**Product:** a hydraulic log splitter attachment for skid steer loaders, delivered on a shipping stand.

**Who and why**
- Firewood yards, farms and rental fleets. One driver should pick up a log from the ground, carry it and split it without leaving the cab.

**Must fit**
- Loader coupler to ISO 24410: pocket 1,140 mm wide and about 420 mm high, hook at 45°, latches 800 mm apart.
- Loader auxiliary oil: 210 bar, 60 L/min, 1/2 in flat-face couplers to ISO 16028, switched from the cab.

**Targets**
- Logs 635 mm (25 in) long, up to 150 kg.
- At least 160 kN at the log.
- Out and back in 12 s or less.
- No more than 60 mm of the log left uncut.
- Factor of 1.5 on yield at a full stall.
- 50,000 strokes at full force.
- No permanent set when a log is carried over a 2 g bump.
- Mass up to 360 kg without the stand.

**Shipping**
- Lies across an ISO container, 2,330 mm clear, stand included.
- Forks 50 mm thick can enter underneath.

**Environment**
- Outdoors all year, −20 to +40 °C, with rain, mud, bark and grit. Often stored outside. Logs knock against everything that is exposed.

**Volume and cost**
- 600 a year.
- Works cost up to €1,900, stand included.

**Maker**
- A small attachment builder that welds, machines, cuts, folds and paints. Foundries, forges, platers, moulders, heat treaters, tube and bar stockists and hydraulics dealers are within reach.

---

**1. What the brief loads**

Three cases size the steel.
- Full stall: the loader's 210 bar on the whole piston.
- A log caught on the pusher's edge, which tips the pusher.
- The 2 g bump. I estimate the splitter's centre of mass 0.7 m ahead of the mount; the log's is 1.4 m ahead. 2 × 9.81 × (329 × 0.7 + 150 × 1.4) = 8.6 kNm, so I design for 10 kNm.

**2. The beam goes on top**

With the beam underneath, somebody must lift each log onto it. I turn the splitter over: the beam is on top, and cylinder, pusher and wedge hang below it. The driver lowers it over a log, grips the log between pusher and wedge, and drives off. The loader's own valve does the switching, so I add none, which also saves cost.

For shipping it lies upside down, beam lowest. Heights below are given in that position.

**3. Bore 110 mm, between too weak and too slow**

I allow 11% for friction and back pressure.
- 100 mm bore: 165 kN at the piston, 147 kN at the log. Too weak.
- 125 mm bore with a 60 mm rod: 13.2 s a cycle. Too slow.
- 110 mm bore: 9,503 mm² × 21 MPa = 200 kN, about 178 kN at the log. At 60 L/min it takes 5.8 s out and 4.1 s back.

The rod is 60 mm. Taken as a pinned strut of 1,553 mm at full stroke, from the base pin to the rod's end, it buckles at 547 kN. A 50 mm rod would buckle at 264 kN, only 1.3 times the thrust.

The opening is 655 mm, 20 mm more than the log. The stroke is 610 mm, so 45 mm stays uncut and the piston meets the gland before the pusher can reach the knife. A single-stage cylinder fits the container's width, so a telescopic one isn't needed.

**4. A closed beam with a flat deck**

The cylinder axis lies 130 mm over the deck, so the thrust both pulls and bends the beam. I use a 140 × 140 × 10 hollow section under a 140 × 10 deck. Area is 6,430 mm², second moment 20.1 × 10⁶ mm⁴, and the thrust acts 194 mm from the centroid. That gives 31 + 123 = 154 MPa at the deck.

- An HEB 140 is lighter, but reaches 47 + 185 = 232 MPa. With weld category 56 it lasts 2 × 10⁶ × (56/232)³ = 28,000 strokes, short of 50,000. The closed beam gives 96,000.
- A 16 mm wall would add 40 kg and break the mass limit.

The deck gives a flat seat over the full width; the section's own flat is only 110 mm wide.

**5. Keeping tipping off the rod**

A log on the pusher's far edge acts 92.5 mm from the rod axis: 200 kN × 0.0925 m = 18.5 kNm. A shoe 240 mm long runs in a T-slot between two rebated strips and takes this moment. Play is 0.5 mm on each face up and down and 0.75 mm on each side. Two grease nipples feed it.

No weld bead may lie in the slot. The strips are therefore welded through slots in the deck and along their outer edges.

The rod's end bears on the back of the pusher face. Its cross hole is 26 mm for a 24.7 mm pin, so the pin carries only the 140 kN return: 140,000 / (2 × 479 mm²) = 146 MPa in shear.

**6. A wedge rooted through the beam**

If the knife were set on the deck with a 10 mm fillet on each side and carried the thrust alone, those welds would see 200,000 × 130 / (2 × 7 × 170² / 6) = 386 MPa in bending, with the log in line with the cylinder. So its tang runs through the deck into the beam floor and is welded to both. Two cheeks at 26° spread the crack. Wings 35 mm behind the edge quarter the halves. A nose plate and two 20 mm ribs back the wedge.

Knife and wings are 450 HB wear plate, which is weldable and hard as sold. The rest of the wedge is S355, for cost.

**7. Passing the thrust back to the cylinder**

Two 20 mm lugs with feet 340 mm long spread the thrust along the deck. The 40 mm base pin, 39.7 mm as made, sees 81 MPa in double shear. The barrel is 130 mm outside. Its hoop stress is 131 MPa at the gland's seat, where the wall is 9 mm. Under the gland thread 5 mm of wall remains, and a stall with the piston against the gland pulls it to 102 MPa.

**8. Mount, cover and stand**

The mount is a 15 mm plate with a 45° hook lip, side plates and sloped latch plates. Four tapered 15 mm gussets carry the bump together with the plate.

Parked, the splitter stands on the wedge's lid and on two feet of 150 × 75 × 12 mm angle, welded to the mount outside the latch windows. They reach 75 mm past the plate and keep the cover 21 mm off level ground. Without them the cover, which reaches 32 mm beyond the lid, would bear on the ground, or somebody would have to set blocks under a raised 329 kg, which can crush him. The stand is no help there, as it takes the splitter only upside down.

A 3 mm sheet cover protects most of the cylinder, its fittings and one stowed coupler; the other coupler sits at the cover's open rear end, mostly outside it. Its second side is welded on, because so deep a U won't leave the press brake.

The stand is bare 40 mm square tube on feet 70 mm high.

**How it is made at 600 a year**

Castings for wedge and pusher would need patterns, and forgings dies. The cost aim favours plate and stock.
- Plates: laser cut in a few thicknesses, deck, lugs and pusher ribs from S690; knife, wings and cheeks then bevelled.
- Beam, stand tubes and the mount's feet: sawn. The beam's tang slots are milled, its cover holes tapped.
- Guide strips and shoe: bar, sawn, with milled rebates that set the play.
- Barrel: tube, bored, threaded and honed after the port bosses are welded on.
- Cap, gland, piston, rod and pins: turned. The rod is ground and hard chromed.
- Weldments: MIG in jigs, the S690 plates with low-hydrogen wire and limited heat; all but the stand are blasted and painted with bores and threads masked.
- Bought: seals, wear bands, rod bush, DN12 hoses rated 275 bar, elbows, couplers, nipples, fasteners and straps.

**Order of assembly**

1. Weld the strips to the deck round a slot gauge, then the deck to the beam.
2. Slide in the knife from the nose. Add nose plate, ribs, cheeks, wings and lid.
3. Weld up the mount with its feet and join it to the beam. Add lower gussets, lugs on a dummy pin, then upper gussets. Paint.
4. Slide the finished pusher into the T-slot from the rear.
5. Build and pressure test the cylinder, lay it between the lugs, and fit base pin and rod pin.
6. Fit hoses and cover, cycle out the air, and strap the splitter to its stand.

**Check against the brief**

- Log length: met, 655 mm opening at the knife's edge and 650 mm at its toe, level with the top of the guide strips.
- Picking up and carrying 150 kg from the cab: not shown. Only the loader's shut valve keeps the grip, so it has to be tested over bumps; if the pusher creeps, the cylinder needs a lock valve.
- Force: met by calculation, 178 kN; the losses are to be tested.
- Cycle: met, 9.9 s.
- Uncut length: met at the knife, 45 mm; the wings sit 35 mm further back and stop 80 mm short. Whether the 60 mm holds for their cut too must be asked of the buyer; if so, they must come 20 mm forward.
- Mass: met, about 329 kg.
- Coupler: met, pocket 1,140 mm wide and 417 mm high at the plate, latch windows 800 mm apart.
- Container: met, 2,104 mm with the stand.
- Forks: met, 59 mm clear under the straps at the mount and 70 mm under the rails.
- Factor of 1.5 at stall: **missed**. The welds, the beam's S355 wall under the deck and the rod with the thrust nearer its rim, where its 1.6 may drop below 1.5, still have to be worked out, and the model has no remedy for them yet. With a log on the pusher's edge, its ribs see about 300 MPa at the pin hole if the rod's end takes none of the tilt. Local peaks, estimated and still to be tested: lugs 290 to 350 MPa; deck beside the knife's toe 335, or 410 with the log at the knife's top; pusher rib knees about 400. S355 yields at 355 in the deck and at 345 in the 20 mm lugs and ribs, so all of these are S690: 690 / 410 = 1.7. The rod's pin hole reaches 505 MPa with the thrust 17 mm off centre. 42CrMo4 yields at 650, only 1.3 times that, so the rod is 34CrNiMo6, quenched and tempered to a yield of 800 MPa: 800 / 505 = 1.6. Both steels cost more.
- 50,000 strokes: 96,000 calculated for the beam with the log in line with the cylinder, but **missed** with it always at the knife's top, where 31 + 180 = 211 MPa gives 37,400. The beam needs a thicker wall or deck, within the 31 kg left; then to be tested, also because of those peaks.
- 2 g bump: to be tested. I estimate 250 MPa in the upper gussets, and more at their corner welds.
- Weather: to be tested. Wiper, grease, paint and drain holes serve it. Knocks from logs: to be tested too, as the extended rod and part of the hoses lie outside the cover; what gets damaged needs a guard.
- Cost: not costed; material, bought parts and hours must be priced against the €1,900 before release. Plate and stock without dies, wear steel only at the edges, and no valve of its own serve it.

Three more points stay open. The mount's feet keep the pusher 18 mm higher over a log on the ground than the cover alone would; the buyer must say how thin a log it has to grip. When the splitter is parked, the ground also presses the stowed return hose about 13 mm aside, though the hose carries no weight; it needs a route clear of the ground, which isn't in the model yet. The knife is 220 mm high, so a thicker log isn't cut across its whole section in one stroke. A green log of 150 kg, at 1,000 kg/m³, is about 550 mm thick; if trials show that it doesn't split through, the knife must be taller.

design.py (build123d, millimetres) builds the pieces and their assembly, and ends with product, the parts list, where each made piece names the folder of its shop programs. Its other words: bodies: what moves as one, the first standing still; joins: how the copies of a body hold; joints: a tree, each at 0 in the pose drawn; holds_by: the pair that keeps a setting, or hand, or load; stops: copies that meet at the end of a range; cables: drawn only; order: each copy with the way it comes from, and how far; show: about six seconds of the product at work; part_of: the larger machine; yearly: how many are made in a year; spec: the ratings, loads, sizes and flows of such a product. Part 1 of 2:

FILE: design.py
"""Inverted skid steer log splitter, lying upside down on its shipping stand."""
from math import cos, pi, radians, sin, tan

from build123d import *


# Shipping stand; the splitter lies centred and level on it
TUBE, TUBE_WALL, TUBE_R = 40, 2.5, 4
FOOT, FOOT_WALL, FOOT_R, FOOT_H = 50, 4, 5, 70
POST_L = 180
STRAP_Y, STRAP_W, STRAP_T = 385, 19, 1
STAND_X, BAY, BAYS, STAND_W = -100, 640, 3, 1240
RAIL_L, CROSS_L = BAYS * BAY - TUBE, STAND_W - TUBE

# Beam: hollow section to EN 10210 under a flat deck, with two guide strips that form a T-slot
BEAM, BEAM_R, BEAM_L = 140, 15, 1885
BEAM_WALL, DECK_T = 10, 10  # 150 MPa at full thrust
BEAM_Z = FOOT_H + TUBE
DECK = BEAM_Z + BEAM + DECK_T
DRAIN_D, DRAIN_X = 8, [965 + 435 * i for i in range(3)]
GUIDE_X, GUIDE_L, GUIDE_W, GUIDE_RAMP = 745, 1000, 40, 30  # the ramped ends ease the deck's tension into the strips
GUIDE_H = 30
GUIDE_LEDGE = 5  # of deck outside each strip, for its fillet
GUIDE_Y, GUIDE_RAMP_L = (BEAM - GUIDE_W) / 2 - GUIDE_LEDGE, GUIDE_H / tan(radians(GUIDE_RAMP))
REBATE_W, REBATE_H, REBATE_R = 16, 15, 1
SLIDE_PLAY, SIDE_PLAY = 0.5, 0.75  # on each face of the shoe
PLUG_SLOT, PLUG_SLOT_Y, PLUG_SLOT_PITCH, PLUG_SLOTS = (50, 16), GUIDE_Y + REBATE_W / 2, 100, 10  # for welding the strips from below

# Mount, ISO 24410: pocket 1140 x 420, hook lip at 45 degrees, latch windows 800 apart
POCKET_W, MOUNT_H, MOUNT_T, MOUNT_Z = 1140, 450, 15, BEAM_Z - 50
LIP_W, LIP_ANGLE, LIP_Z = 70, 45, 14
SIDE_T, SIDE_W = 10, 74
NOTCH_Z, NOTCH_H, NOTCH_DEPTH, NOTCH_R = 345, 56, 34, 10
LATCH_L, LATCH_W, LATCH_T, LATCH_ANGLE, LATCH_BAR, LATCH_DROP = 78, 280, 12, 30, 27, 5
LATCH_WINDOWS = [(100, 134), (225, 44)]  # middle from the inner end, width
LATCH_RELIEF = 35  # the large window runs on into the mount plate
HOOK_H, HOOK_W = 55, 16
GUSSET_T, GUSSET_TIP = 15, 20
UPPER_GUSSET_Z, UPPER_GUSSET_ROOT = DECK + 92, 55
LOWER_GUSSET_Z, LOWER_GUSSET_ROOT = BEAM_Z + 42, 105
TIE_HOLE_D, TIE_HOLE_AT = 48, (55, 42)
PARK_H, PARK_TOE, PARK_T, PARK_R, PARK_W = 150, 75, 12, 11, 80  # angle; parked, the splitter stands on two of these and the wedge's lid
PARK_Y, PARK_REACH = 520, 75  # outside the large latch window; past the mount's edge, so that the cover stays off the ground
MOUNT_W = POCKET_W + 2 * SIDE_T

# Anchor and pins
AXIS_H, BASE_PIN_X = 130, 82  # cylinder axis over the deck
AXIS_Z = DECK + AXIS_H
LUG_T, LUG_R, LUG_GAP, LUG_H = 20, 42, 72, 190
LUG_FOOT, LUG_KNEE, LUG_TOE, LUG_KNEE_R = 340, 66, 6, 25  # spreads the thrust along the deck
BASE_PIN, BASE_PIN_L, BASE_KEEPER = 40, 160, 8
ROD_PIN, ROD_PIN_L, ROD_KEEPER, ROD_PIN_BACK, ROD_HOLE = 25, 140, 6, 30, 26  # bears the full pull of the return
PIN_PLAY, PIN_CHAMFER, WASHER_T, KEEPER_PLAY, SOCKET_ROOM = 0.3, 1.5, 2, 0.5, 0.5

# Wedge
KNIFE_X = 1715
WEDGE_H, KNIFE_T, EDGE_ANGLE, EDGE_LAND = 220, 15, 15, 0.5  # the edge's angle is on each face
KNIFE_L = BEAM_L - KNIFE_X
CHEEK_X, CHEEK_T, CHEEK_ANGLE, CHEEK_LAND = 30, 10, 26, 1
CHEEK_L = (KNIFE_L - CHEEK_X - (CHEEK_T - CHEEK_LAND) * sin(radians(CHEEK_ANGLE))) / cos(radians(CHEEK_ANGLE))
WING_X, WING_SPAN, WING_T = 35, 200, 10
TOE_R, TOE_H = 60, 55  # the edge runs out into a blunt toe, which takes the pull clear of the welds
TANG_AHEAD, TANG_SUNK, TANG_SLOT = 100, 6, KNIFE_T + 0.4  # the knife runs through the beam and is welded to its deck and floor
BACK_W, BACK_T, LID_T, VENT_D, VENT_Z = 158, 12, 5, 12, WEDGE_H - 20
NOSE_RIB_T, NOSE_RIB_Y, NOSE_RIB_W, NOSE_RIB_TOP, NOSE_RIB_TOE = 20, 43, 82, 42, 20
NOSE_H, NOSE_RIB_KNEES = DECK - BEAM_Z + WEDGE_H, (55, 235)

# Pusher
OPENING, STROKE = 655, 610  # 20 to spare on the longest log
FACE_T, FACE_W, FACE_H, FACE_NOTCH = 25, 160, 167, (28, 30)
GRIP_T, GRIP_BOLT, GRIP_BOLT_Y, GRIP_BOLT_PITCH, GRIP_BOLT_CLEAR, GRIP_WASHER_T = 10, 8, 68, 120, 9, 1.6
GRIP_W = (FACE_W - FACE_NOTCH[0]) / 2
GROOVE_DEPTH, GROOVE_PITCH, GROOVES = 3, 12, 9
FACE_X = KNIFE_X - OPENING - GRIP_T - FACE_T
SHOE_L, SHOE_W, SHOE_T = 240, 80, GUIDE_H  # runs in under the barrel
SHOE_NECK, SHOE_LIP = 2 * (GUIDE_Y - SIDE_PLAY) - GUIDE_W, REBATE_H - 2 * SLIDE_PLAY
SOLE_L, SOLE_W, SOLE_T = SHOE_L - GRIP_T, 130, 25
SOLE_SLOT_W, SOLE_SLOTS = 36, [(20, 130), (180, 30)]  # start and length
RIB_T, RIB_GAP, RIB_TOP, RIB_W = 20, 62, 25, 68
RIB_FOOT, RIB_TOE, RIB_KNEE_R = 120, 5, 25  # runs out under the gland
NIPPLE, NIPPLE_PITCH, GREASE_X, GREASE_WAY = 8, 1, 165, 5  # from the tail of sole and shoe
SHOE_Z = DECK + SLIDE_PLAY
SOLE_X, SOLE_Z = FACE_X + FACE_T - SOLE_L, SHOE_Z + SHOE_T
FACE_Z = SOLE_Z + SOLE_T

# Cylinder 110/60 x 610 for 210 bar: 200 kN out, 140 kN back, 10 s a cycle at 60 L/min
BORE, BARREL_D, ROD, BAR = 110, 130, 60, 210
THRUST, SPLITTING_FORCE = round(BAR / 10 * pi * BORE**2 / 4, -3), 178000  # on the piston; 20 US tons at the log
EYE_D, EYE_W, EYE_FLAT = 90, 70, 40
CAP_NECK_D, CAP_NECK, CAP_T, CAP_SPIGOT, CAP_PLAY, CAP_BEVEL = 56, 12, 20, 8, 0.2, 7
BARREL_X = BASE_PIN_X + EYE_FLAT + CAP_NECK + CAP_T
ROD_X = BARREL_X + CAP_SPIGOT
ROD_L, ROD_D = FACE_X - ROD_X, ROD - 0.08  # ground size, before the chrome
STUD, STUD_PITCH, STUD_THREAD, STUD_L, NUT_AF, NUT_H = 36, 2, 40, 92, 55, 36
STUD_SEAT, STUD_RING_Z, STUD_RING_D, STUD_RING_CORD, STUD_RING_W = STUD - 0.05, 70, 31.2, 3, 4.2
PISTON_D, PISTON_L = BORE - 0.5, 54
SEAL_GROOVE_D, SEAL_GROOVE_W, SEAL_CORD, SEAL_T = BORE - 15.5, 6.3, 5.3, 3.3  # ISO 7425-1
BAND_D, BAND_W, BAND_Z = BORE - 3, 15, (4, 35)
GLAND_AT = CAP_SPIGOT + STUD_L + STROKE  # the gland's inner face, along the barrel
GLAND_IN, GLAND_FLANGE = 78, 10
BARREL_L, GLAND_L = GLAND_AT + GLAND_IN, GLAND_IN + GLAND_FLANGE
GLAND_THREAD, GLAND_PITCH, GLAND_THREAD_Z, RELIEF = 120, 2, 56, 4  # its core clears the fitted O-ring by 2 all round; with thread locker
SEAT_D, LAND_D, NOSE_D, NOSE_L = 112, 111.9, 102, 26
SEAT_MOUTH, SEAT_LEAD = 116, 6  # the cone that squeezes the O-ring
GLAND_RING_Z, GLAND_RING_D, GLAND_RING_CORD, GLAND_RING_W, BACKUP_T = 36, 105.6, 4, 6.4, 1.5
BUSH_D, BUSH_L, BUSH_TIGHT, BUSH_LEAD, GLAND_BORE = ROD + 5, 40, 0.08, 1.5, ROD + 0.3  # ISO 3547
CUP_Z, CUP_D, CUP_H, CUP_GROOVE = 62, ROD + 10, 7, 8
WIPER_Z, WIPER_D, WIPER_W, WIPER_LIP_D = GLAND_L - 8, ROD + 8.6, 5.3, ROD + 3
SPANNER_D, SPANNER_PCD, SPANNER_DEPTH = 8, 100, 8
PORTS = [(36, 25), (GLAND_AT + 13, -20)]  # along the barrel, lean from upright
PORT_HOLE, BOSS_D, BOSS_H, BOSS_SPIGOT, BOSS_PLAY, OIL_WAY = 20, 34, 21, 6, 0.2, 11
G_HALF, G_PITCH, G_CORE, G_DEPTH, G_STUD, G_AF = 20.96, 1.814, 19, 16, 13, 27  # G 1/2, ISO 228
ELBOW_H, ELBOW_OUT = 24, 32
ELBOW_AIMS = (22, 0)  # from the rear; the push hose needs the room to pass the mount at its least radius

# Hoses DN12 to EN 857 2SC (least bend radius 130) with flat-face couplers, ISO 16028 1/2 in
HOSE_D, HOSE_BORE, GUARD_D, GUARD_PITCH, GUARD_SLANT = 20.6, 12.7, 24, 24, 12
SWIVEL_L, SWIVEL_IN, FERRULE_D, FERRULE_L, HOSE_IN = 21, 11, 28, 45, 32
PLUG_D, PLUG_NOSE, PLUG_BODY, SOCKET_D, COUPLER_L, DUST_CAP_L = 24.5, 20, 32, 38, 76, 30
PLUG_AT, SOCKET_AT = (66, -10, AXIS_Z + 86), (290, 42, AXIS_Z + 96)
# Stowed for shipping, nowhere under their least radius
PUSH_ROUTE = [(61, -10, 511), (26, -57, 518), (13, -126, 520), (33, -200, 502), (92, -268, 446), (153, -313, 348), (255, -350, 260),
              (400, -370, 200), (600, -380, 145), (775, -410, 100), (902, -424, 104), (1002, -399, 155), (1054, -359, 217),
              (1083, -303, 289), (1079, -208, 369), (1047, -125, 407), (948, -59, 444), (873, -55, 449), (720, -53, 450), (445, -41, 473)]
RETURN_ROUTE = [(645, -38, 498), (428, -54, 496), (274, -33, 498), (187, -44, 479), (133, -68, 431), (114, -95, 359), (153, -107, 253),
                (219, -104, 193), (335, -118, 140), (550, -117, 126), (770, -102, 150), (897, -98, 198), (980, -105, 253), (1052, -130, 315),
                (1083, -137, 389), (1083, -109, 469), (1058, -58, 518), (1010, 0, 534), (944, 45, 511), (873, 55, 473), (660, 40, 480)]

# Cover
COVER_X, COVER_L, COVER_H, COVER_T, COVER_R = 158, 764, 310, 3, 3
COVER_Z = DECK - 53
COVER_CHAMFER, COVER_NOTCH = (44, 62), (28, 75)
SCREW_X, SCREW_Z, SCREW, SCREW_CLEAR = (514, 876), DECK - 32, 8, 9

CORNER = (Align.MIN, Align.MIN)
STANDING = (Align.CENTER, Align.CENTER, Align.MIN)
SIDES = (-1, 1)


def along(length, angle):
    return Vector(length * cos(radians(angle)), length * sin(radians(angle)))


def turned(*profile):
    """Revolves a profile of (diameter, z) points."""
    with BuildPart() as body:
        with BuildSketch(Plane.XZ):
            Polygon(*[(d / 2, z) for d, z in profile], align=None)
        revolve(axis=Axis.Z)
    return body.part


def ring(inner, outer, width, z=0):
    return turned((inner, z), (outer, z), (outer, z + width), (inner, z + width))


def square_tube(size, wall, radius, length):
    with BuildPart() as tube:
        with BuildSketch():
            RectangleRounded(size, size, radius)
            RectangleRounded(size - 2 * wall, size - 2 * wall, radius - wall, mode=Mode.SUBTRACT)
        extrude(amount=length)
    return tube.part


def flat(length, width, thickness):
    with BuildPart() as bar:
        Box(length, width, thickness, align=(Align.MIN, Align.CENTER, Align.MIN))
    return bar.part


# ---- Shipping stand

def make_stand_rail():
    return square_tube(TUBE, TUBE_WALL, TUBE_R, RAIL_L)


def make_stand_cross_tube():
    return square_tube(TUBE, TUBE_WALL, TUBE_R, CROSS_L)


def make_stand_post():
    return square_tube(TUBE, TUBE_WALL, TUBE_R, POST_L)


def make_stand_foot():
    return square_tube(FOOT, FOOT_WALL, FOOT_R, FOOT_H)


def make_stand_leg():
    return square_tube(TUBE, TUBE_WALL, TUBE_R, FOOT_H)


def make_strap():
    """Drawn tight through a latch window, round the mount and the stand's rear cross tube."""
    def reach(root, start):
        return root + (GUSSET_TIP - root) * (STRAP_Y - STRAP_W / 2 - start) / (MOUNT_W / 2 - start)

    window, rear = MOUNT_Z + MOUNT_H - LATCH_RELIEF, STAND_X - TUBE / 2
    upper, lower = reach(UPPER_GUSSET_ROOT, BASE_GRIP / 2), reach(LOWER_GUSSET_ROOT, BEAM / 2)
    with BuildPart() as strap:
        with BuildSketch(Plane.XZ):
            held = Polygon((-MOUNT_T, window), (rear, BEAM_Z), (rear, FOOT_H), (-MOUNT_T, MOUNT_Z), (0, MOUNT_Z), (lower, LOWER_GUSSET_Z),
                           (lower, LOWER_GUSSET_Z + GUSSET_T), (upper, UPPER_GUSSET_Z + GUSSET_T), (0, window), align=None)
            offset(amount=STRAP_T, kind=Kind.INTERSECTION)
            add(held, mode=Mode.SUBTRACT)
        extrude(amount=STRAP_W / 2, both=True)
    return strap.part


# ---- Mount

LATCH_ROOT = Vector(-MOUNT_T, MOUNT_H - LATCH_DROP) - along(LATCH_T, 90 - LATCH_ANGLE)  # front edge of the latch face


def make_mount_plate():
    middle, width = LATCH_WINDOWS[0]
    with BuildPart() as plate:
        with BuildSketch():
            Rectangle(POCKET_W, MOUNT_H, align=(Align.CENTER, Align.MIN))
            with Locations(*[(side * (MOUNT_W / 2 - LATCH_W + middle), MOUNT_H) for side in SIDES]):
                RectangleRounded(width, 2 * LATCH_RELIEF, 10, mode=Mode.SUBTRACT)
        extrude(amount=MOUNT_T)
    return plate.part


def make_hook_lip():
    """Its square edge forms the weld's groove with the mount plate."""
    return flat(POCKET_W, LIP_W, MOUNT_T)


def make_side_plate():
    rear_top = LATCH_ROOT.Y + (SIDE_W + LATCH_ROOT.X) * tan(radians(LATCH_ANGLE))
    with BuildPart() as plate:
        with BuildSketch() as outline:
            Polygon((0, 0), (0, LATCH_ROOT.Y), LATCH_ROOT, (-SIDE_W, rear_top), (-SIDE_W, NOTCH_Z + NOTCH_H / 2),
                    (NOTCH_DEPTH - SIDE_W, NOTCH_Z), (-SIDE_W, NOTCH_Z - NOTCH_H / 2), (-SIDE_W, SIDE_W - 28), (-28, 0), align=None)
            fillet(outline.vertices().filter_by_position(Axis.Y, NOTCH_Z - NOTCH_H, NOTCH_Z + NOTCH_H), NOTCH_R)
        extrude(amount=SIDE_T)
    return plate.part


def make_latch_plate():
    with BuildPart() as plate:
        with BuildSketch() as outline:
            Rectangle(LATCH_L, LATCH_W, align=CORNER)
            fillet(outline.vertices().group_by(Axis.X)[-1], 10)
            for middle, width in LATCH_WINDOWS:
                with Locations((0, middle)):
                    RectangleRounded(2 * (LATCH_L - LATCH_BAR), width, 3, mode=Mode.SUBTRACT)
        extrude(amount=LATCH_T)
    return plate.part


def make_latch_rib():
    """Lies on the latch plate and hooks over the mount's edge; origin at the edge's front corner."""
    tail = Vector(-MOUNT_T, -LATCH_DROP) + along(LATCH_L - LATCH_BAR, 180 - LATCH_ANGLE)
    with BuildPart() as rib:
        with BuildSketch() as outline:
            Polygon((0, 0), (-MOUNT_T, 0), (-MOUNT_T, -LATCH_DROP), tail, tail + along(16, 90 - LATCH_ANGLE), (HOOK_W, 18), (HOOK_W, 20 - HOOK_H),
                    (6, -HOOK_H), (0, -HOOK_H), align=None)
            fillet(outline.vertices().group_by(Axis.X)[-1], 20)
        extrude(amount=LATCH_T)
    return rib.part


def make_mount_foot():
    """A length of angle."""
    with BuildPart() as foot:
        with BuildSketch() as outline:
            Polygon((0, 0), (PARK_T, 0), (PARK_T, PARK_H - PARK_T), (PARK_TOE, PARK_H - PARK_T), (PARK_TOE, PARK_H), (0, PARK_H), align=None)
            fillet(outline.vertices().sort_by_distance((PARK_T, PARK_H - PARK_T))[0], PARK_R)
        extrude(amount=PARK_W)
    return foot.part


def gusset(root, span):
    with BuildSketch() as outline:
        Polygon((0, 0), (root, 0), (GUSSET_TIP, span), (0, span), align=None)
        fillet(outline.vertices().group_by(Axis.Y)[-1].sort_by(Axis.X)[-1], 5)
    return outline.sketch


def make_upper_gusset():
    with BuildPart() as plate:
        extrude(gusset(UPPER_GUSSET_ROOT, (MOUNT_W - LUG_GAP) / 2 - LUG_T), GUSSET_T)
    return plate.part


def make_lower_gusset():
    with BuildPart() as plate:
        extrude(gusset(LOWER_GUSSET_ROOT, (MOUNT_W - BEAM) / 2), GUSSET_T)
        with Locations(TIE_HOLE_AT):
            Hole(TIE_HOLE_D / 2)
    return plate.part


# ---- Beam

def tang_slot():
    """Open at the beam's nose."""
    with BuildSketch() as slot:
        SlotCenterPoint((BEAM_L, 0), (KNIFE_X - TANG_AHEAD, 0), TANG_SLOT)
    return slot.sketch


def make_beam():
    with BuildPart() as beam:
        with BuildSketch(Plane.YZ):
            RectangleRounded(BEAM, BEAM, BEAM_R)
            RectangleRounded(BEAM - 2 * BEAM_WALL, BEAM - 2 * BEAM_WALL, BEAM_R - BEAM_WALL, mode=Mode.SUBTRACT)
        extrude(amount=BEAM_L)
        extrude(tang_slot(), BEAM, both=True, mode=Mode.SUBTRACT)
        for d, places in ((SCREW, SCREW_X), (DRAIN_D, DRAIN_X)):
            with Locations(*[Location((x, 0, SCREW_Z - BEAM_Z - BEAM / 2), (90, 0, 0)) for x in places]):
                Hole(d / 2)
    return beam.part


def make_deck():
    with BuildPart() as deck:
        with BuildSketch():
            Rectangle(BEAM_L, BEAM, align=(Align.MIN, Align.CENTER))
            add(tang_slot(), mode=Mode.SUBTRACT)
            with Locations((GUIDE_X + GUIDE_L / 2, 0)), GridLocations(PLUG_SLOT_PITCH, 2 * PLUG_SLOT_Y, PLUG_SLOTS, 2):
                SlotOverall(*PLUG_SLOT, mode=Mode.SUBTRACT)
        extrude(amount=DECK_T)
    return deck.part


def rebate(width, height):
    """What a cutter with round corners takes out, centred on the bar's edge."""
    with BuildSketch() as cut:
        RectangleRounded(2 * width, 2 * height, REBATE_R)
    return cut.sketch


def make_guide_strip():
    """Its rebate faces -y."""
    with BuildPart() as strip:
        with BuildSketch(Plane.XZ):
            Polygon((0, 0), (GUIDE_L, 0), (GUIDE_L - GUIDE_RAMP_L, GUIDE_H), (GUIDE_RAMP_L, GUIDE_H), align=None)
        extrude(amount=GUIDE_W / 2, both=True)
        with BuildSketch(Plane.YZ), Locations((-GUIDE_W / 2, 0)):
            add(rebate(REBATE_W, REBATE_H))
        extrude(amount=GUIDE_L, mode=Mode.SUBTRACT)
    return strip.part


def make_anchor_lug():
    front = BASE_PIN_X + LUG_R
    with BuildPart() as lug:
        with BuildSketch() as outline:
            Polygon((0, 0), (LUG_FOOT, 0), (LUG_FOOT, LUG_TOE), (front, LUG_KNEE), (front, AXIS_H + LUG_R - 5), (0, LUG_H), align=None)
            for corner, radius in zip(outline.vertices().group_by(Axis.X)[1].sort_by(Axis.Y), (LUG_KNEE_R, LUG_R)):
                fillet(outline.vertices().sort_by_distance(corner)[0], radius)
        extrude(amount=LUG_T)
        with Locations((BASE_PIN_X, AXIS_H)):
            Hole(BASE_PIN / 2)
    return lug.part


def make_nose_plate():
    """Closes the beam and backs the wedge."""
    with BuildPart() as plate:
        with BuildSketch() as outline:
            Rectangle(BACK_W, NOSE_H, align=(Align.CENTER, Align.MIN))
            fillet(outline.vertices().group_by(Axis.Y)[0], BEAM_R)
        extrude(amount=BACK_T)
        with Locations((0, DECK - BEAM_Z + VENT_Z)), GridLocations(KNIFE_T + 2 * VENT_D, 0, 2, 1):  # vent and drain the wedge's hollows
            Hole(VENT_D / 2)
    return plate.part


def make_nose_rib():
    with BuildPart() as rib:
        with BuildSketch() as outline:
            Polygon((0, 0), (NOSE_RIB_TOE, 0), *[(NOSE_RIB_W, z) for z in NOSE_RIB_KNEES], (NOSE_RIB_TOP, NOSE_H), (0, NOSE_H), align=None)
            fillet(outline.vertices().filter_by(lambda v: v.X > 0), 10)
        extrude(amount=NOSE_RIB_T)
    return rib.part


# ---- Wedge; x from the knife's edge

CHEEK_TIP = Vector(CHEEK_X, KNIFE_T / 2) + along(CHEEK_LAND, 90 + CHEEK_ANGLE)
CHEEK_END = CHEEK_TIP + along(CHEEK_L, CHEEK_ANGLE)

def edge_bevels(x, thickness, start):
    """What the grinder takes off both faces at a cutting edge; at y = start the bevels run out."""
    rise = (thickness - EDGE_LAND) / 2
    with BuildPart() as waste:
        for z, run in ((rise, 0), (0, rise / tan(radians(EDGE_ANGLE)))):
            with BuildSketch(Plane.XY.offset(z)), Locations((x + run, start - run)):
                Rectangle(2 * WEDGE_H, 2 * WEDGE_H, align=(Align.MAX, Align.MIN))
        loft(ruled=True)
        mirror(about=Plane.XY.offset(thickness / 2))
    return waste.part


def knife_outline():
    top, floor = -WEDGE_H / 2 - TANG_SUNK, -WEDGE_H / 2 - (DECK - BEAM_Z) + TANG_SUNK  # of the tang
    with BuildSketch() as outline:
        Polygon((0, top), (-TANG_AHEAD, top), (-TANG_AHEAD, floor), (KNIFE_L, floor), (KNIFE_L, WEDGE_H / 2), (0, WEDGE_H / 2), align=None)
        fillet(outline.vertices().sort_by_distance((0, top))[0], TOE_R)
    return outline.sketch


def make_knife():
    with BuildPart() as knife:
        extrude(knife_outline(), KNIFE_T)
        add(edge_bevels(0, KNIFE_T, TOE_H - WEDGE_H / 2), mode=Mode.SUBTRACT)
    return knife.part


def make_cheek():
    with BuildPart() as cheek:
        with BuildSketch(Plane.XZ):  # the bevel lies on the knife
            Polygon((0, 0), (CHEEK_L, 0), (CHEEK_L, CHEEK_T), ((CHEEK_T - CHEEK_LAND) / tan(radians(CHEEK_ANGLE)), CHEEK_T),
                    (0, CHEEK_LAND), align=None)
        extrude(amount=WEDGE_H / 2, both=True)
    return cheek.part

def wing_outline():
    root = CHEEK_TIP.Y + (WING_X - CHEEK_TIP.X) * tan(radians(CHEEK_ANGLE))
    with BuildSketch() as outline:
        Polygon((WING_X, root), CHEEK_END, (CHEEK_END.X, WING_SPAN / 2), (WING_X, WING_SPAN / 2), align=None)
    return outline.sketch


def make_wing():
    with BuildPart() as wing:
        extrude(wing_outline(), WING_T)
        add(edge_bevels(WING_X, WING_T, 0), mode=Mode.SUBTRACT)
    return wing.part


def make_wedge_lid():
    with BuildPart() as lid:
        with BuildSketch():
            Polygon((3, 0), (CHEEK_X, 0), (KNIFE_L + BACK_T, 0), (KNIFE_L + BACK_T, CHEEK_END.Y), CHEEK_END, CHEEK_TIP, (3, 2), align=None)
            mirror(about=Plane.XZ)
        extrude(amount=LID_T)
    return lid.part


# ---- Pusher

def make_shoe():
    with BuildPart() as shoe:
        add(flat(SHOE_L, SHOE_W, SHOE_T))
        with Locations(Location((GREASE_X, 0, SHOE_LIP), (90, 0, 0)), (GREASE_X, 0)):  # grease to the lips' loaded faces, and to the deck
            Hole(GREASE_WAY / 2)
        with BuildSketch(Plane.YZ), Locations(*[(side * SHOE_W / 2, SHOE_T) for side in SIDES]):
            add(rebate((SHOE_W - SHOE_NECK) / 2, SHOE_T - SHOE_LIP))
        extrude(amount=SHOE_L, mode=Mode.SUBTRACT)
    return shoe.part


def sole_outline():
    with BuildSketch() as outline:
        RectangleRounded(SOLE_L, SOLE_W, 3, align=(Align.MIN, Align.CENTER))
        for start, length in SOLE_SLOTS:  # welded to the shoe all round these
            with Locations((start, 0)):
                RectangleRounded(length, SOLE_SLOT_W, 12, align=(Align.MIN, Align.CENTER), mode=Mode.SUBTRACT)
    return outline.sketch


def make_sole():
    with BuildPart() as sole:
        extrude(sole_outline(), SOLE_T)
        with Locations(*[Location((GREASE_X, side * SOLE_W / 2, SOLE_T / 2), (-90 * side, 0, 0)) for side in SIDES]):
            CounterBoreHole((NIPPLE - NIPPLE_PITCH) / 2, NIPPLE / 2, NIPPLE, SOLE_W / 2)  # tapped for the nipples
        with Locations((GREASE_X, 0, SOLE_T / 2)):
            Cylinder(GREASE_WAY / 2, SOLE_T / 2, align=(Align.CENTER, Align.CENTER, Align.MAX), mode=Mode.SUBTRACT)
    return sole.part


def make_pusher_face():
    with BuildPart() as face:
        with BuildSketch():
            Rectangle(FACE_W, FACE_H)
            with Locations((0, FACE_H / 2)):
                RectangleRounded(FACE_NOTCH[0], 2 * FACE_NOTCH[1], 8, mode=Mode.SUBTRACT)
        extrude(amount=FACE_T)
        with GridLocations(2 * GRIP_BOLT_Y, GRIP_BOLT_PITCH, 2, 2):
            Hole(GRIP_BOLT_CLEAR / 2)
    return face.part


def make_pusher_rib():
    pin_z = AXIS_Z - FACE_Z
    with BuildPart() as rib:
        with BuildSketch() as outline:
            Polygon((0, 0), (0, FACE_H), (-RIB_TOP, FACE_H), (-RIB_W, pin_z + 35), (-RIB_W, RIB_TOE), (-RIB_FOOT, RIB_TOE), (-RIB_FOOT, 0), align=None)
            fillet(outline.vertices().sort_by_distance((-RIB_W, RIB_TOE))[0], RIB_KNEE_R)
        extrude(amount=RIB_T)
        with Locations((-ROD_PIN_BACK, pin_z)):
            Hole(ROD_PIN / 2)
    return rib.part


def make_grip_plate():
    """Serrated facing of the pusher; x from its outer edge."""
    with BuildPart() as plate:
        add(flat(GRIP_W, FACE_H, GRIP_T))
        with BuildSketch(Plane.YZ):
            with Locations((0, GRIP_T)), GridLocations(GROOVE_PITCH, 0, GROOVES, 1):
                RegularPolygon(GROOVE_DEPTH, 4)
        extrude(amount=GRIP_W, mode=Mode.SUBTRACT)
        with Locations((FACE_W / 2 - GRIP_BOLT_Y, 0)), GridLocations(0, GRIP_BOLT_PITCH, 1, 2):  # tapped
            Hole(GRIP_BOLT / 2)
    return plate.part


# ---- Cylinder; axis along z, +x up

def port_place(z, lean):
    """On the barrel's outside, z pointing outward and x to the base."""
    return Rot(0, 0, -lean) * Location((BARREL_D / 2, 0, z), (0, 90, 0))


def make_barrel():
    mouth = GLAND_AT + GLAND_THREAD_Z - RELIEF
    with BuildPart() as barrel:
        add(turned((BORE, 0), (BARREL_D - 2 * CAP_BEVEL, 0), (BARREL_D, CAP_BEVEL), (BARREL_D, BARREL_L), (GLAND_THREAD, BARREL_L),
                   (GLAND_THREAD, mouth), (SEAT_MOUTH, mouth), (SEAT_D, mouth - SEAT_LEAD), (SEAT_D, GLAND_AT + 3), (BORE, GLAND_AT)))
        with Locations(*[port_place(*port) for port in PORTS]):
            Cylinder(PORT_HOLE / 2, BARREL_D / 3, mode=Mode.SUBTRACT)
    return barrel.part


def make_base_cap():
    spigot = BORE - CAP_PLAY
    return turned((0, -CAP_T - CAP_NECK), (CAP_NECK_D, -CAP_T - CAP_NECK), (CAP_NECK_D, -CAP_T), (BARREL_D - 4, -CAP_T),
                  (BARREL_D, 2 - CAP_T), (BARREL_D, 0), (spigot, 0), (spigot, CAP_SPIGOT - 1), (spigot - 2, CAP_SPIGOT), (0, CAP_SPIGOT))


def make_base_eye():
    with BuildPart() as eye:
        Cylinder(EYE_D / 2, EYE_W)
        chamfer(eye.edges().filter_by(GeomType.CIRCLE), 1)
        Hole(BASE_PIN / 2)
        split(bisect_by=Plane.YZ.offset(EYE_FLAT), keep=Keep.BOTTOM)  # seat of the cap's neck
    return eye.part


def make_port_boss():
    spigot = PORT_HOLE - BOSS_PLAY
    return turned((OIL_WAY, -BOSS_SPIGOT), (spigot, -BOSS_SPIGOT), (spigot, 0), (BOSS_D, 0), (BOSS_D, BOSS_H), (G_HALF, BOSS_H),
                  (G_HALF, BOSS_H - G_DEPTH), (G_CORE, BOSS_H - G_DEPTH), (G_CORE, 3), (OIL_WAY, 3))


def make_gland():
    with BuildPart() as gland:
        add(turned((BUSH_D + 1, 0), (NOSE_D, 0), (NOSE_D, NOSE_L), (LAND_D - 2, NOSE_L), (LAND_D, NOSE_L + 3), (LAND_D, GLAND_THREAD_Z),
                   (GLAND_THREAD - 3, GLAND_THREAD_Z), (GLAND_THREAD, GLAND_THREAD_Z + 1.5), (GLAND_THREAD, GLAND_IN - RELIEF),
                   (GLAND_THREAD - 3, GLAND_IN - RELIEF), (GLAND_THREAD - 3, GLAND_IN), (BARREL_D, GLAND_IN), (BARREL_D, GLAND_L - 2),
                   (BARREL_D - 4, GLAND_L), (WIPER_LIP_D, GLAND_L), (WIPER_LIP_D, WIPER_Z), (GLAND_BORE, WIPER_Z), (GLAND_BORE, BUSH_L),
                   (BUSH_D, BUSH_L), (BUSH_D, BUSH_LEAD)))
        add(ring(GLAND_RING_D, SEAT_D, GLAND_RING_W, GLAND_RING_Z), mode=Mode.SUBTRACT)
        add(ring(ROD, CUP_D, CUP_GROOVE, CUP_Z), mode=Mode.SUBTRACT)
        add(ring(ROD, WIPER_D, WIPER_W, WIPER_Z), mode=Mode.SUBTRACT)
        with Locations((0, 0, GLAND_L)), PolarLocations(SPANNER_PCD / 2, 2):  # for the pin spanner
            Hole(SPANNER_D / 2, SPANNER_DEPTH)
    return gland.part


def make_piston():
    with BuildPart() as piston:
        Cylinder(PISTON_D / 2, PISTON_L, align=STANDING)
        chamfer(piston.edges().filter_by(GeomType.CIRCLE), 1)
        Hole(STUD / 2)
        chamfer(piston.edges().group_by(Axis.Z)[-1].sort_by(SortBy.RADIUS)[0], 1)  # lead-in for the O-ring
        add(ring(SEAL_GROOVE_D, BORE, SEAL_GROOVE_W, (PISTON_L - SEAL_GROOVE_W) / 2), mode=Mode.SUBTRACT)
        for z in BAND_Z:
            add(ring(BAND_D, BORE, BAND_W, z), mode=Mode.SUBTRACT)
    return piston.part


def make_rod():
    with BuildPart() as rod:
        add(turned((0, 0), (STUD - 4, 0), (STUD, 2), (STUD, STUD_THREAD), (STUD - 3, STUD_THREAD), (STUD - 3, STUD_THREAD + 4),
                   (STUD_SEAT, STUD_THREAD + 4), (STUD_SEAT, STUD_L), (ROD_D - 3, STUD_L), (ROD_D, STUD_L + 4), (ROD_D, ROD_L - 2),
                   (ROD_D - 4, ROD_L), (0, ROD_L)))
        add(ring(STUD_RING_D, STUD, STUD_RING_W, STUD_RING_Z), mode=Mode.SUBTRACT)
        with Locations(Location((0, 0, ROD_L - ROD_PIN_BACK), (90, 0, 0))):  # wide, so that the rod's end takes the thrust
            Hole(ROD_HOLE / 2)
    return rod.part


def keeper_offset(grip, keeper):
    """With the pin pushed through to one side, a socket clears the washer there."""
    return grip / 2 + WASHER_T + keeper + SOCKET_ROOM


BASE_GRIP, ROD_GRIP = LUG_GAP + 2 * LUG_T, RIB_GAP + 2 * RIB_T


def pin(d, length, grip, keeper):
    with BuildPart() as body:
        Cylinder((d - PIN_PLAY) / 2, length)
        chamfer(body.edges().filter_by(GeomType.CIRCLE), PIN_CHAMFER)
        with Locations(*[Location((0, 0, side * keeper_offset(grip, keeper)), (90, 0, 0)) for side in SIDES]):
            Hole((keeper + KEEPER_PLAY) / 2)
    return body.part


def make_base_pin():
    return pin(BASE_PIN, BASE_PIN_L, BASE_GRIP, BASE_KEEPER)


def make_rod_pin():
    return pin(ROD_PIN, ROD_PIN_L, ROD_GRIP, ROD_KEEPER)


# ---- Cover: the far side is welded on, as so deep a U won't leave the brake

def cover_wall(height):
    with BuildSketch() as wall:
        Polygon((0, height), (0, COVER_CHAMFER[1]), (COVER_CHAMFER[0], 0), (COVER_L - COVER_NOTCH[0], 0),
                (COVER_L - COVER_NOTCH[0], COVER_NOTCH[1]), (COVER_L, COVER_NOTCH[1]), (COVER_L, height), align=None)
        fillet(wall.vertices().filter_by(lambda v: v.Y < height - 1), 5)
        with Locations(*[(x - COVER_X, SCREW_Z - COVER_Z) for x in SCREW_X]):
            Circle(SCREW_CLEAR / 2, mode=Mode.SUBTRACT)
    return wall.sketch


def make_cover():
    outside = COVER_R + COVER_T
    with BuildPart() as cover:
        with BuildSketch(Plane.XZ):
            add(cover_wall(COVER_H - outside))
        extrude(amount=COVER_T)
        with BuildSketch(Plane.YZ):
            with Locations((COVER_R, COVER_H - outside)):
                Circle(outside)
                Circle(COVER_R, mode=Mode.SUBTRACT)
                Rectangle(outside, outside, align=(Align.MAX, Align.MIN), mode=Mode.INTERSECT)
            with Locations((COVER_R, COVER_H - COVER_T)):
                Rectangle(BEAM + COVER_T - COVER_R, COVER_T, align=CORNER)
        extrude(amount=COVER_L)
    return cover.part


def make_cover_side():
    with BuildPart() as side:
        extrude(cover_wall(COVER_H - COVER_T), COVER_T)
    return side.part


# ---- Bought parts

def hexagon(across_flats, height, z=0):
    with BuildPart() as prism:
        with BuildSketch(Plane.XY.offset(z)):
            RegularPolygon(across_flats / 2, 6, major_radius=False)
        extrude(amount=height)
    return prism.part


def o_ring(bore, cord):
    with BuildPart() as seal:
        Torus((bore + cord) / 2, cord / 2)
    return seal.part


def make_wear_band():
    with BuildPart() as band:
        add(ring(BAND_D, BORE - 0.06, BAND_W - 0.2, 0.1))
        Box(BORE, 2, 3 * BAND_W, align=(Align.MIN, Align.CENTER, Align.CENTER), mode=Mode.SUBTRACT)
    return band.part


def make_rod_seal():
    """U-cup, heel on z = 0, lips toward the oil."""
    middle = (ROD + CUP_D) / 2
    return turned((ROD + 0.7, 0), (CUP_D - 0.7, 0), (CUP_D - 0.5, 0.4 * CUP_H), (CUP_D + 1.2, 0.8 * CUP_H), (CUP_D - 1.2, CUP_H),
                  (middle + 2, CUP_H), (middle, 0.55 * CUP_H), (middle - 2, CUP_H), (ROD + 1.2, CUP_H), (ROD - 1.2, 0.8 * CUP_H), (ROD + 0.5, 0.4 * CUP_H))


def make_wiper():
    return turned((ROD + 1, 0), (WIPER_D, 0), (WIPER_D, WIPER_W), (WIPER_LIP_D, WIPER_W), (ROD + 1.5, 9), (ROD - 0.5, 9), (ROD + 1, WIPER_W))


def make_elbow():
    """Adjustable 90 degree adaptor; z = 0 on the boss, outlet along +x."""
    with BuildPart() as elbow:
        Cylinder(G_HALF / 2, G_STUD, align=(Align.CENTER, Align.CENTER, Align.MAX))
        add(hexagon(G_AF, 8))
        Box(22, 22, ELBOW_H + 11, align=STANDING)
        outlet = Location((0, 0, ELBOW_H), (0, 90, 0))
        with Locations(outlet):
            Cylinder(G_HALF / 2, ELBOW_OUT, align=STANDING)
            Cylinder(OIL_WAY / 2, ELBOW_OUT, align=STANDING, mode=Mode.SUBTRACT)
        with Locations((0, 0, -G_STUD)):
            Cylinder(OIL_WAY / 2, G_STUD + ELBOW_H + OIL_WAY / 2 + 1, align=STANDING, mode=Mode.SUBTRACT)
    return elbow.part


def hose_end(fitting, length):
    """Adds the crimped ferrule behind a fitting, and the oil way through both."""
    with BuildPart() as end:
        add(fitting)
        top = length + FERRULE_L
        add(turned((0, length), (HOSE_D, length), (HOSE_D, length + 4), (FERRULE_D, length + 5), (FERRULE_D, top - 1), (FERRULE_D - 2, top), (0, top)))
        add(ring(HOSE_BORE, HOSE_D, HOSE_IN, top - HOSE_IN), mode=Mode.SUBTRACT)
        Hole(OIL_WAY / 2)
    return end.part


def make_swivel():
    with BuildPart() as nut:
        add(hexagon(G_AF, SWIVEL_L))
        Cylinder(G_HALF / 2, SWIVEL_IN, align=STANDING, mode=Mode.SUBTRACT)
    return hose_end(nut.part, SWIVEL_L)


def make_coupler_plug():
    with BuildPart() as plug:
        add(turned((0, 0), (PLUG_D, 0), (PLUG_D, 11), (PLUG_D - 3, 12), (PLUG_D - 3, 15), (PLUG_D, 16), (PLUG_D, PLUG_NOSE),
                   (PLUG_BODY, PLUG_NOSE), (PLUG_BODY, COUPLER_L - 20), (G_AF - 3, COUPLER_L - 18), (G_AF - 3, COUPLER_L), (0, COUPLER_L)))
        add(hexagon(PLUG_BODY, 14, COUPLER_L - 14))
    return hose_end(plug.part, COUPLER_L)


def make_coupler_socket():
    with BuildPart() as socket:
        add(turned((0, 0), (SOCKET_D, 0), (SOCKET_D, 34), (PLUG_BODY, 36), (PLUG_BODY, COUPLER_L), (0, COUPLER_L)))
        add(hexagon(PLUG_BODY, 14, COUPLER_L - 14))
    return hose_end(socket.part, COUPLER_L)


def dust_cap(nose):
    inside, outside = nose - 0.6, nose + 11
    return turned((0, PLUG_NOSE - DUST_CAP_L), (outside - 6, PLUG_NOSE - DUST_CAP_L), (outside, PLUG_NOSE - DUST_CAP_L + 4),
                  (outside, PLUG_NOSE), (inside, PLUG_NOSE), (inside, -1), (0, -1))


def hose_path(swivel, route, coupler):
    """From the swivel on an elbow round to the stowed coupler, which points to the rear."""
    first = SWIVEL_L + FERRULE_L - HOSE_IN
    last = COUPLER_L + FERRULE_L - HOSE_IN
    crimped = range(0, HOSE_IN + 9, 8)  # straight in the ferrules
    with BuildLine() as path:
        Spline(*[(swivel * Pos(0, 0, first + s)).position for s in crimped], *route, *[Vector(coupler) + (last + s, 0, 0) for s in reversed(crimped)])
    return path.edge()


def hose(path):
    """Hose in its spiral guard, whose turns are drawn as slanted rings"""
    length, side = path.length, Vector(0, 0, 1)

    def skin(stations):
        nonlocal side
        rings = []
        for at, d, slant in stations:
            centre, heading = path @ (at / length), path % (at / length)
            side = (side - heading * side.dot(heading)).normalized()
            rings.append(Wire.make_circle(d / 2, Plane(centre, x_dir=side, z_dir=heading.rotate(Axis(centre, side), slant))))
        return [Face.make_surface_from_curves(a.edge(), b.edge()) for a, b in zip(rings, rings[1:])], rings

    bare = [0, HOSE_IN + 2]
    turns = range(HOSE_IN + 8, int(length) - HOSE_IN - GUARD_PITCH - 6, GUARD_PITCH)
    wrap = [(at + ahead, d, GUARD_SLANT) for at in turns for ahead, d in ((0, GUARD_D), (GUARD_PITCH - 4, GUARD_D), (GUARD_PITCH - 2, HOSE_D))]
    outer, outer_rings = skin([(at, HOSE_D, 0) for at in bare] + wrap + [(length - at, HOSE_D, 0) for at in bare[::-1]])
    inner, inner_rings = skin([(at, HOSE_BORE, 0) for at in [*bare, *turns[1:], length - bare[1], length]][::-1])
    mouths = [Face(outer_rings[0], [inner_rings[-1]]), Face(outer_rings[-1], [inner_rings[0]])]
    return Solid(Shell(outer + inner + mouths))


def make_grease_nipple():
    with BuildPart() as nipple:
        add(turned((0, -5.5), (8, -5.5), (8, 0), (6, 3), (4.9, 4.4), (4.9, 5.8), (6.5, 6.8), (6.5, 7.9), (3.2, 10.5), (0, 10.5)))
        add(hexagon(9, 3))
    return nipple.part


def hex_bolt(d, length, across_flats, head):
    with BuildPart() as bolt:
        add(hexagon(across_flats, head))
        Cylinder(d / 2, length, align=(Align.CENTER, Align.CENTER, Align.MAX))
    return bolt.part


def lock_nut(d, across_flats, height, overall):
    with BuildPart() as nut:
        add(hexagon(across_flats, height))
        Cylinder(0.45 * across_flats, overall, align=STANDING)
        Hole(d / 2)
    return nut.part


def make_cover_screw():
    with BuildPart() as screw:
        add(turned((0, -16), (SCREW, -16), (SCREW, 0), (14, 0), (14, 0.7), (12.7, 1.8), (9.6, 3.4), (5.6, 4.4), (0, 4.4)))
        add(hexagon(5, 3, 1.6), mode=Mode.SUBTRACT)
    return screw.part


# ---- Places

def upright(x, y, z, thickness):
    """A plate standing along the beam, centred on y."""
    return Location((x, y + thickness / 2, z), (90, 0, 0))


def across(x, y, z):
    """z along the beam, y up."""
    return Plane((x, y, z), x_dir=(0, 1, 0), z_dir=(1, 0, 0)).location


def handed(place, thickness):
    """A plate on the far side, and the same plate turned over on the near side."""
    mirrored = lambda v: Vector(v.X, -v.Y, v.Z)
    far = Plane(place)
    near = Plane(mirrored(far.origin + far.z_dir * thickness), x_dir=mirrored(far.x_dir), z_dir=-mirrored(far.z_dir))
    return [near.location, place]


def in_line(x):
    return Plane((x, 0, AXIS_Z), x_dir=(0, 0, 1), z_dir=(1, 0, 0)).location


def crosswise(x, y=0):
    return Location((x, y, AXIS_Z), (90, 0, 0))


def keepers(x, d, grip, keeper):
    """Seats of head and nut at both ends of a pin."""
    return [[Location((x, side * keeper_offset(grip, keeper), AXIS_Z), (turn, 0, 0)) * Pos(0, 0, (d - PIN_PLAY) / 2) for turn in (0, 180)]
            for side in SIDES]


BARREL_AT, GLAND_PLACE, PISTON_AT = in_line(BARREL_X), in_line(BARREL_X + GLAND_AT), in_line(ROD_X + STUD_L - PISTON_L)
BOSSES = [BARREL_AT * port_place(*port) for port in PORTS]
ELBOWS = [boss * Location((0, 0, BOSS_H), (0, 0, aim)) for boss, aim in zip(BOSSES, ELBOW_AIMS)]
SWIVELS = [elbow * Location((ELBOW_OUT - SWIVEL_IN, 0, ELBOW_H), (0, 90, 0)) for elbow in ELBOWS]

ROD_PIN_X = FACE_X - ROD_PIN_BACK
BASE_KEEPERS, ROD_KEEPERS = keepers(BASE_PIN_X, BASE_PIN, BASE_GRIP, BASE_KEEPER), keepers(ROD_PIN_X, ROD_PIN, ROD_GRIP, ROD_KEEPER)
WEDGE_Z = DECK + WEDGE_H / 2
WEDGE_SIDES = [Location((KNIFE_X, 0, WEDGE_Z), (turn, 0, 0)) for turn in (180, 0)]
STAND_CORNERS = [(STAND_X + end * BAYS * BAY, side * STAND_W / 2) for end in (0, 1) for side in SIDES]
GRIP_Z = FACE_Z + FACE_H / 2
GRIP_BOLTS = [Location((FACE_X, side * GRIP_BOLT_Y, GRIP_Z + up * GRIP_BOLT_PITCH / 2), (0, -90, 0)) for side in SIDES for up in SIDES]
COVER_SCREWS = [Location((x, side * (BEAM / 2 + COVER_T), SCREW_Z), (-90 * side, 0, 0)) for side in SIDES for x in SCREW_X]
LIP_AT = Plane((-MOUNT_T, -POCKET_W / 2, MOUNT_Z + LIP_Z), x_dir=(0, 1, 0)).location * Rot(LIP_ANGLE, 0, 0) * Pos(0, LIP_W / 2, -MOUNT_T)
NIPPLES = [Location((SOLE_X + GREASE_X, side * SOLE_W / 2, SOLE_Z + SOLE_T / 2), (-90 * side, 0, 0)) for side in SIDES]

LATCH_AT = Plane((LATCH_ROOT.X, MOUNT_W / 2 - LATCH_W, MOUNT_Z + LATCH_ROOT.Y)).location * Rot(0, 180 + LATCH_ANGLE, 0) * Pos(0, 0, -LATCH_T)

if __name__ == "__main__":
    push_path = hose_path(SWIVELS[0], PUSH_ROUTE, PLUG_AT)
    return_path = hose_path(SWIVELS[1], RETURN_ROUTE, SOCKET_AT)
    assembly = Compound(children=[
        Pos(0, 0, BEAM_Z + BEAM / 2) * make_beam(),  # Beam-1
        Pos(0, 0, DECK - DECK_T) * make_deck(),  # Deck-1
        across(-MOUNT_T, 0, MOUNT_Z) * make_mount_plate(),  # Mount plate-1
        LIP_AT * make_hook_lip(),  # Hook lip-1
        *[upright(0, s * (MOUNT_W - SIDE_T) / 2, MOUNT_Z, SIDE_T) * make_side_plate() for s in SIDES],  # Side plate
        *[place * make_latch_plate() for place in handed(LATCH_AT, LATCH_T)],  # Latch plate
        *[upright(0, s * (MOUNT_W / 2 - LATCH_W + LATCH_T), MOUNT_Z + MOUNT_H, LATCH_T) * make_latch_rib() for s in SIDES],  # Latch rib
        *[upright(0, s * PARK_Y, MOUNT_Z + MOUNT_H + PARK_REACH - PARK_H, PARK_W) * make_mount_foot() for s in SIDES],  # Mount foot
        *[place * make_upper_gusset() for place in handed(Pos(0, BASE_GRIP / 2, UPPER_GUSSET_Z), GUSSET_T)],  # Upper gusset
        *[place * make_lower_gusset() for place in handed(Pos(0, BEAM / 2, LOWER_GUSSET_Z), GUSSET_T)],  # Lower gusset
        *[upright(0, s * (LUG_GAP + LUG_T) / 2, DECK, LUG_T) * make_anchor_lug() for s in SIDES],  # Anchor lug
        *[Location((GUIDE_X + GUIDE_L / 2, 0, DECK), (0, 0, turn)) * Pos(-GUIDE_L / 2, GUIDE_Y) * make_guide_strip() for turn in (180, 0)],  # Guide strip
        across(BEAM_L, 0, BEAM_Z) * make_nose_plate(),  # Nose plate-1
        *[upright(BEAM_L + BACK_T, s * NOSE_RIB_Y, BEAM_Z, NOSE_RIB_T) * make_nose_rib() for s in SIDES],  # Nose rib
        upright(KNIFE_X, 0, WEDGE_Z, KNIFE_T) * make_knife(),  # Knife-1
        *[side * Pos(CHEEK_TIP) * Rot(0, 0, CHEEK_ANGLE) * Rot(90, 0, 0) * make_cheek() for side in WEDGE_SIDES],  # Cheek
        *[side * Pos(0, 0, -WING_T / 2) * make_wing() for side in WEDGE_SIDES],  # Wing
        Pos(KNIFE_X, 0, DECK + WEDGE_H) * make_wedge_lid(),  # Wedge lid-1
        Pos(SOLE_X, 0, SHOE_Z) * make_shoe(),  # Shoe-1
        Pos(SOLE_X, 0, SOLE_Z) * make_sole(),  # Sole-1
        across(FACE_X, 0, GRIP_Z) * make_pusher_face(),  # Pusher face-1
        *[upright(FACE_X, s * (RIB_GAP + RIB_T) / 2, FACE_Z, RIB_T) * make_pusher_rib() for s in SIDES],  # Pusher rib
        *[across(FACE_X + FACE_T, 0, GRIP_Z) * Rot(0, 0, turn) * Pos(-FACE_W / 2, 0) * make_grip_plate() for turn in (0, 180)],  # Grip plate
        *[place * ring(8.4, 16, GRIP_WASHER_T) for place in GRIP_BOLTS],  # Grip washer
        *[place * Pos(0, 0, GRIP_WASHER_T) * hex_bolt(GRIP_BOLT, 35, 13, 5.3) for place in GRIP_BOLTS],  # Grip bolt
        *[place * make_grease_nipple() for place in NIPPLES],  # Grease nipple
        BARREL_AT * make_barrel(),  # Barrel-1
        BARREL_AT * make_base_cap(),  # Base cap-1
        crosswise(BASE_PIN_X) * make_base_eye(),  # Base eye-1
        *[place * make_port_boss() for place in BOSSES],  # Port boss
        GLAND_PLACE * make_gland(),  # Gland-1
        GLAND_PLACE * ring(ROD, BUSH_D + BUSH_TIGHT, BUSH_L),  # Rod bush-1
        GLAND_PLACE * Location((0, 0, CUP_Z + CUP_GROOVE), (180, 0, 0)) * make_rod_seal(),  # Rod seal-1
        GLAND_PLACE * Pos(0, 0, WIPER_Z) * make_wiper(),  # Wiper-1
        GLAND_PLACE * Pos(0, 0, GLAND_RING_Z + (GLAND_RING_W - BACKUP_T) / 2) * o_ring(105, GLAND_RING_CORD),  # Gland O-ring-1
        GLAND_PLACE * Pos(0, 0, GLAND_RING_Z + GLAND_RING_W - BACKUP_T) * ring(GLAND_RING_D, SEAT_D, BACKUP_T),  # Backup ring-1
        in_line(ROD_X) * make_rod(),  # Rod-1
        in_line(ROD_X + STUD_RING_Z + STUD_RING_W / 2) * o_ring(31, STUD_RING_CORD),  # Rod O-ring-1
        PISTON_AT * make_piston(),  # Piston-1
        PISTON_AT * Rot(180, 0, 0) * lock_nut(STUD, NUT_AF, NUT_H - 7, NUT_H),  # Piston nut-1
        PISTON_AT * Pos(0, 0, PISTON_L / 2) * o_ring(94, SEAL_CORD),  # Piston O-ring-1
        PISTON_AT * Pos(0, 0, PISTON_L / 2 - 3) * ring(BORE - 2 * SEAL_T, BORE, 6),  # Piston seal-1
        *[PISTON_AT * Pos(0, 0, z) * make_wear_band() for z in BAND_Z],  # Wear band
        crosswise(BASE_PIN_X) * make_base_pin(),  # Base pin-1
        *[crosswise(BASE_PIN_X, s * (BASE_GRIP + WASHER_T) / 2) * Pos(0, 0, -WASHER_T / 2) * ring(BASE_PIN, 50, WASHER_T) for s in SIDES],  # Base washer
        *[top * hex_bolt(BASE_KEEPER, 55, 13, 5.3) for top, _ in BASE_KEEPERS],  # Base keeper bolt
        *[bottom * lock_nut(BASE_KEEPER, 13, 6.8, 9.2) for _, bottom in BASE_KEEPERS],  # Base keeper nut
        crosswise(ROD_PIN_X) * make_rod_pin(),  # Rod pin-1
        *[crosswise(ROD_PIN_X, s * (ROD_GRIP + WASHER_T) / 2) * Pos(0, 0, -WASHER_T / 2) * ring(ROD_PIN, 35, WASHER_T) for s in SIDES],  # Rod washer
        *[top * hex_bolt(ROD_KEEPER, 35, 10, 4) for top, _ in ROD_KEEPERS],  # Rod keeper bolt
        *[bottom * lock_nut(ROD_KEEPER, 10, 5.2, 7) for _, bottom in ROD_KEEPERS],  # Rod keeper nut
        *[place * make_elbow() for place in ELBOWS],  # Elbow
        SWIVELS[0] * make_swivel(),  # Push hose swivel-1
        hose(push_path),  # Push hose-1
        across(*PLUG_AT) * make_coupler_plug(),  # Coupler plug-1
        across(*PLUG_AT) * dust_cap(PLUG_D),  # Plug cap-1
        SWIVELS[1] * make_swivel(),  # Return hose swivel-1
        hose(return_path),  # Return hose-1
        across(*SOCKET_AT) * make_coupler_socket(),  # Coupler socket-1
        across(*SOCKET_AT) * dust_cap(SOCKET_D),  # Socket cap-1
        Pos(COVER_X, -BEAM / 2, COVER_Z) * make_cover(),  # Cover-1
        upright(COVER_X, (BEAM + COVER_T) / 2, COVER_Z, COVER_T) * make_cover_side(),  # Cover side-1
        *[place * make_cover_screw() for place in COVER_SCREWS],  # Cover screw
        *[Pos(x, y, 0) * make_stand_foot() for x, y in STAND_CORNERS],  # Stand foot
        *[Pos(x, y, FOOT_H) * make_stand_post() for x, y in STAND_CORNERS],  # Stand post
        *[across(STAND_X + TUBE / 2, s * STAND_W / 2, BEAM_Z - TUBE / 2) * make_stand_rail() for s in SIDES],  # Stand rail
        *[Location((STAND_X + i * BAY, CROSS_L / 2, BEAM_Z - TUBE / 2), (90, 0, 0)) * make_stand_cross_tube() for i in range(BAYS + 1)],  # Stand cross tube
        *[Pos(STAND_X + BAYS * BAY / 2, s * STAND_W / 2, 0) * make_stand_leg() for s in SIDES],  # Stand leg
        *[Pos(0, s * STRAP_Y, 0) * make_strap() for s in SIDES],  # Strap
    ])

S235, S355, ALLOY = "mild steel S235", "structural steel S355", "alloy steel 42CrMo4"  # the alloy is bought quenched and tempered
WEAR = "wear steel 450 HB"  # weldable, and hard as sold
S690, ROD_ALLOY = "structural steel S690QL", "alloy steel 34CrNiMo6"  # for the peaks at stall; the rod's is quenched and tempered to 800 MPa
BLACK, YELLOW, RUSTY = "#2a2c30 paint", "#f5a011 paint", "#a5621f steel"
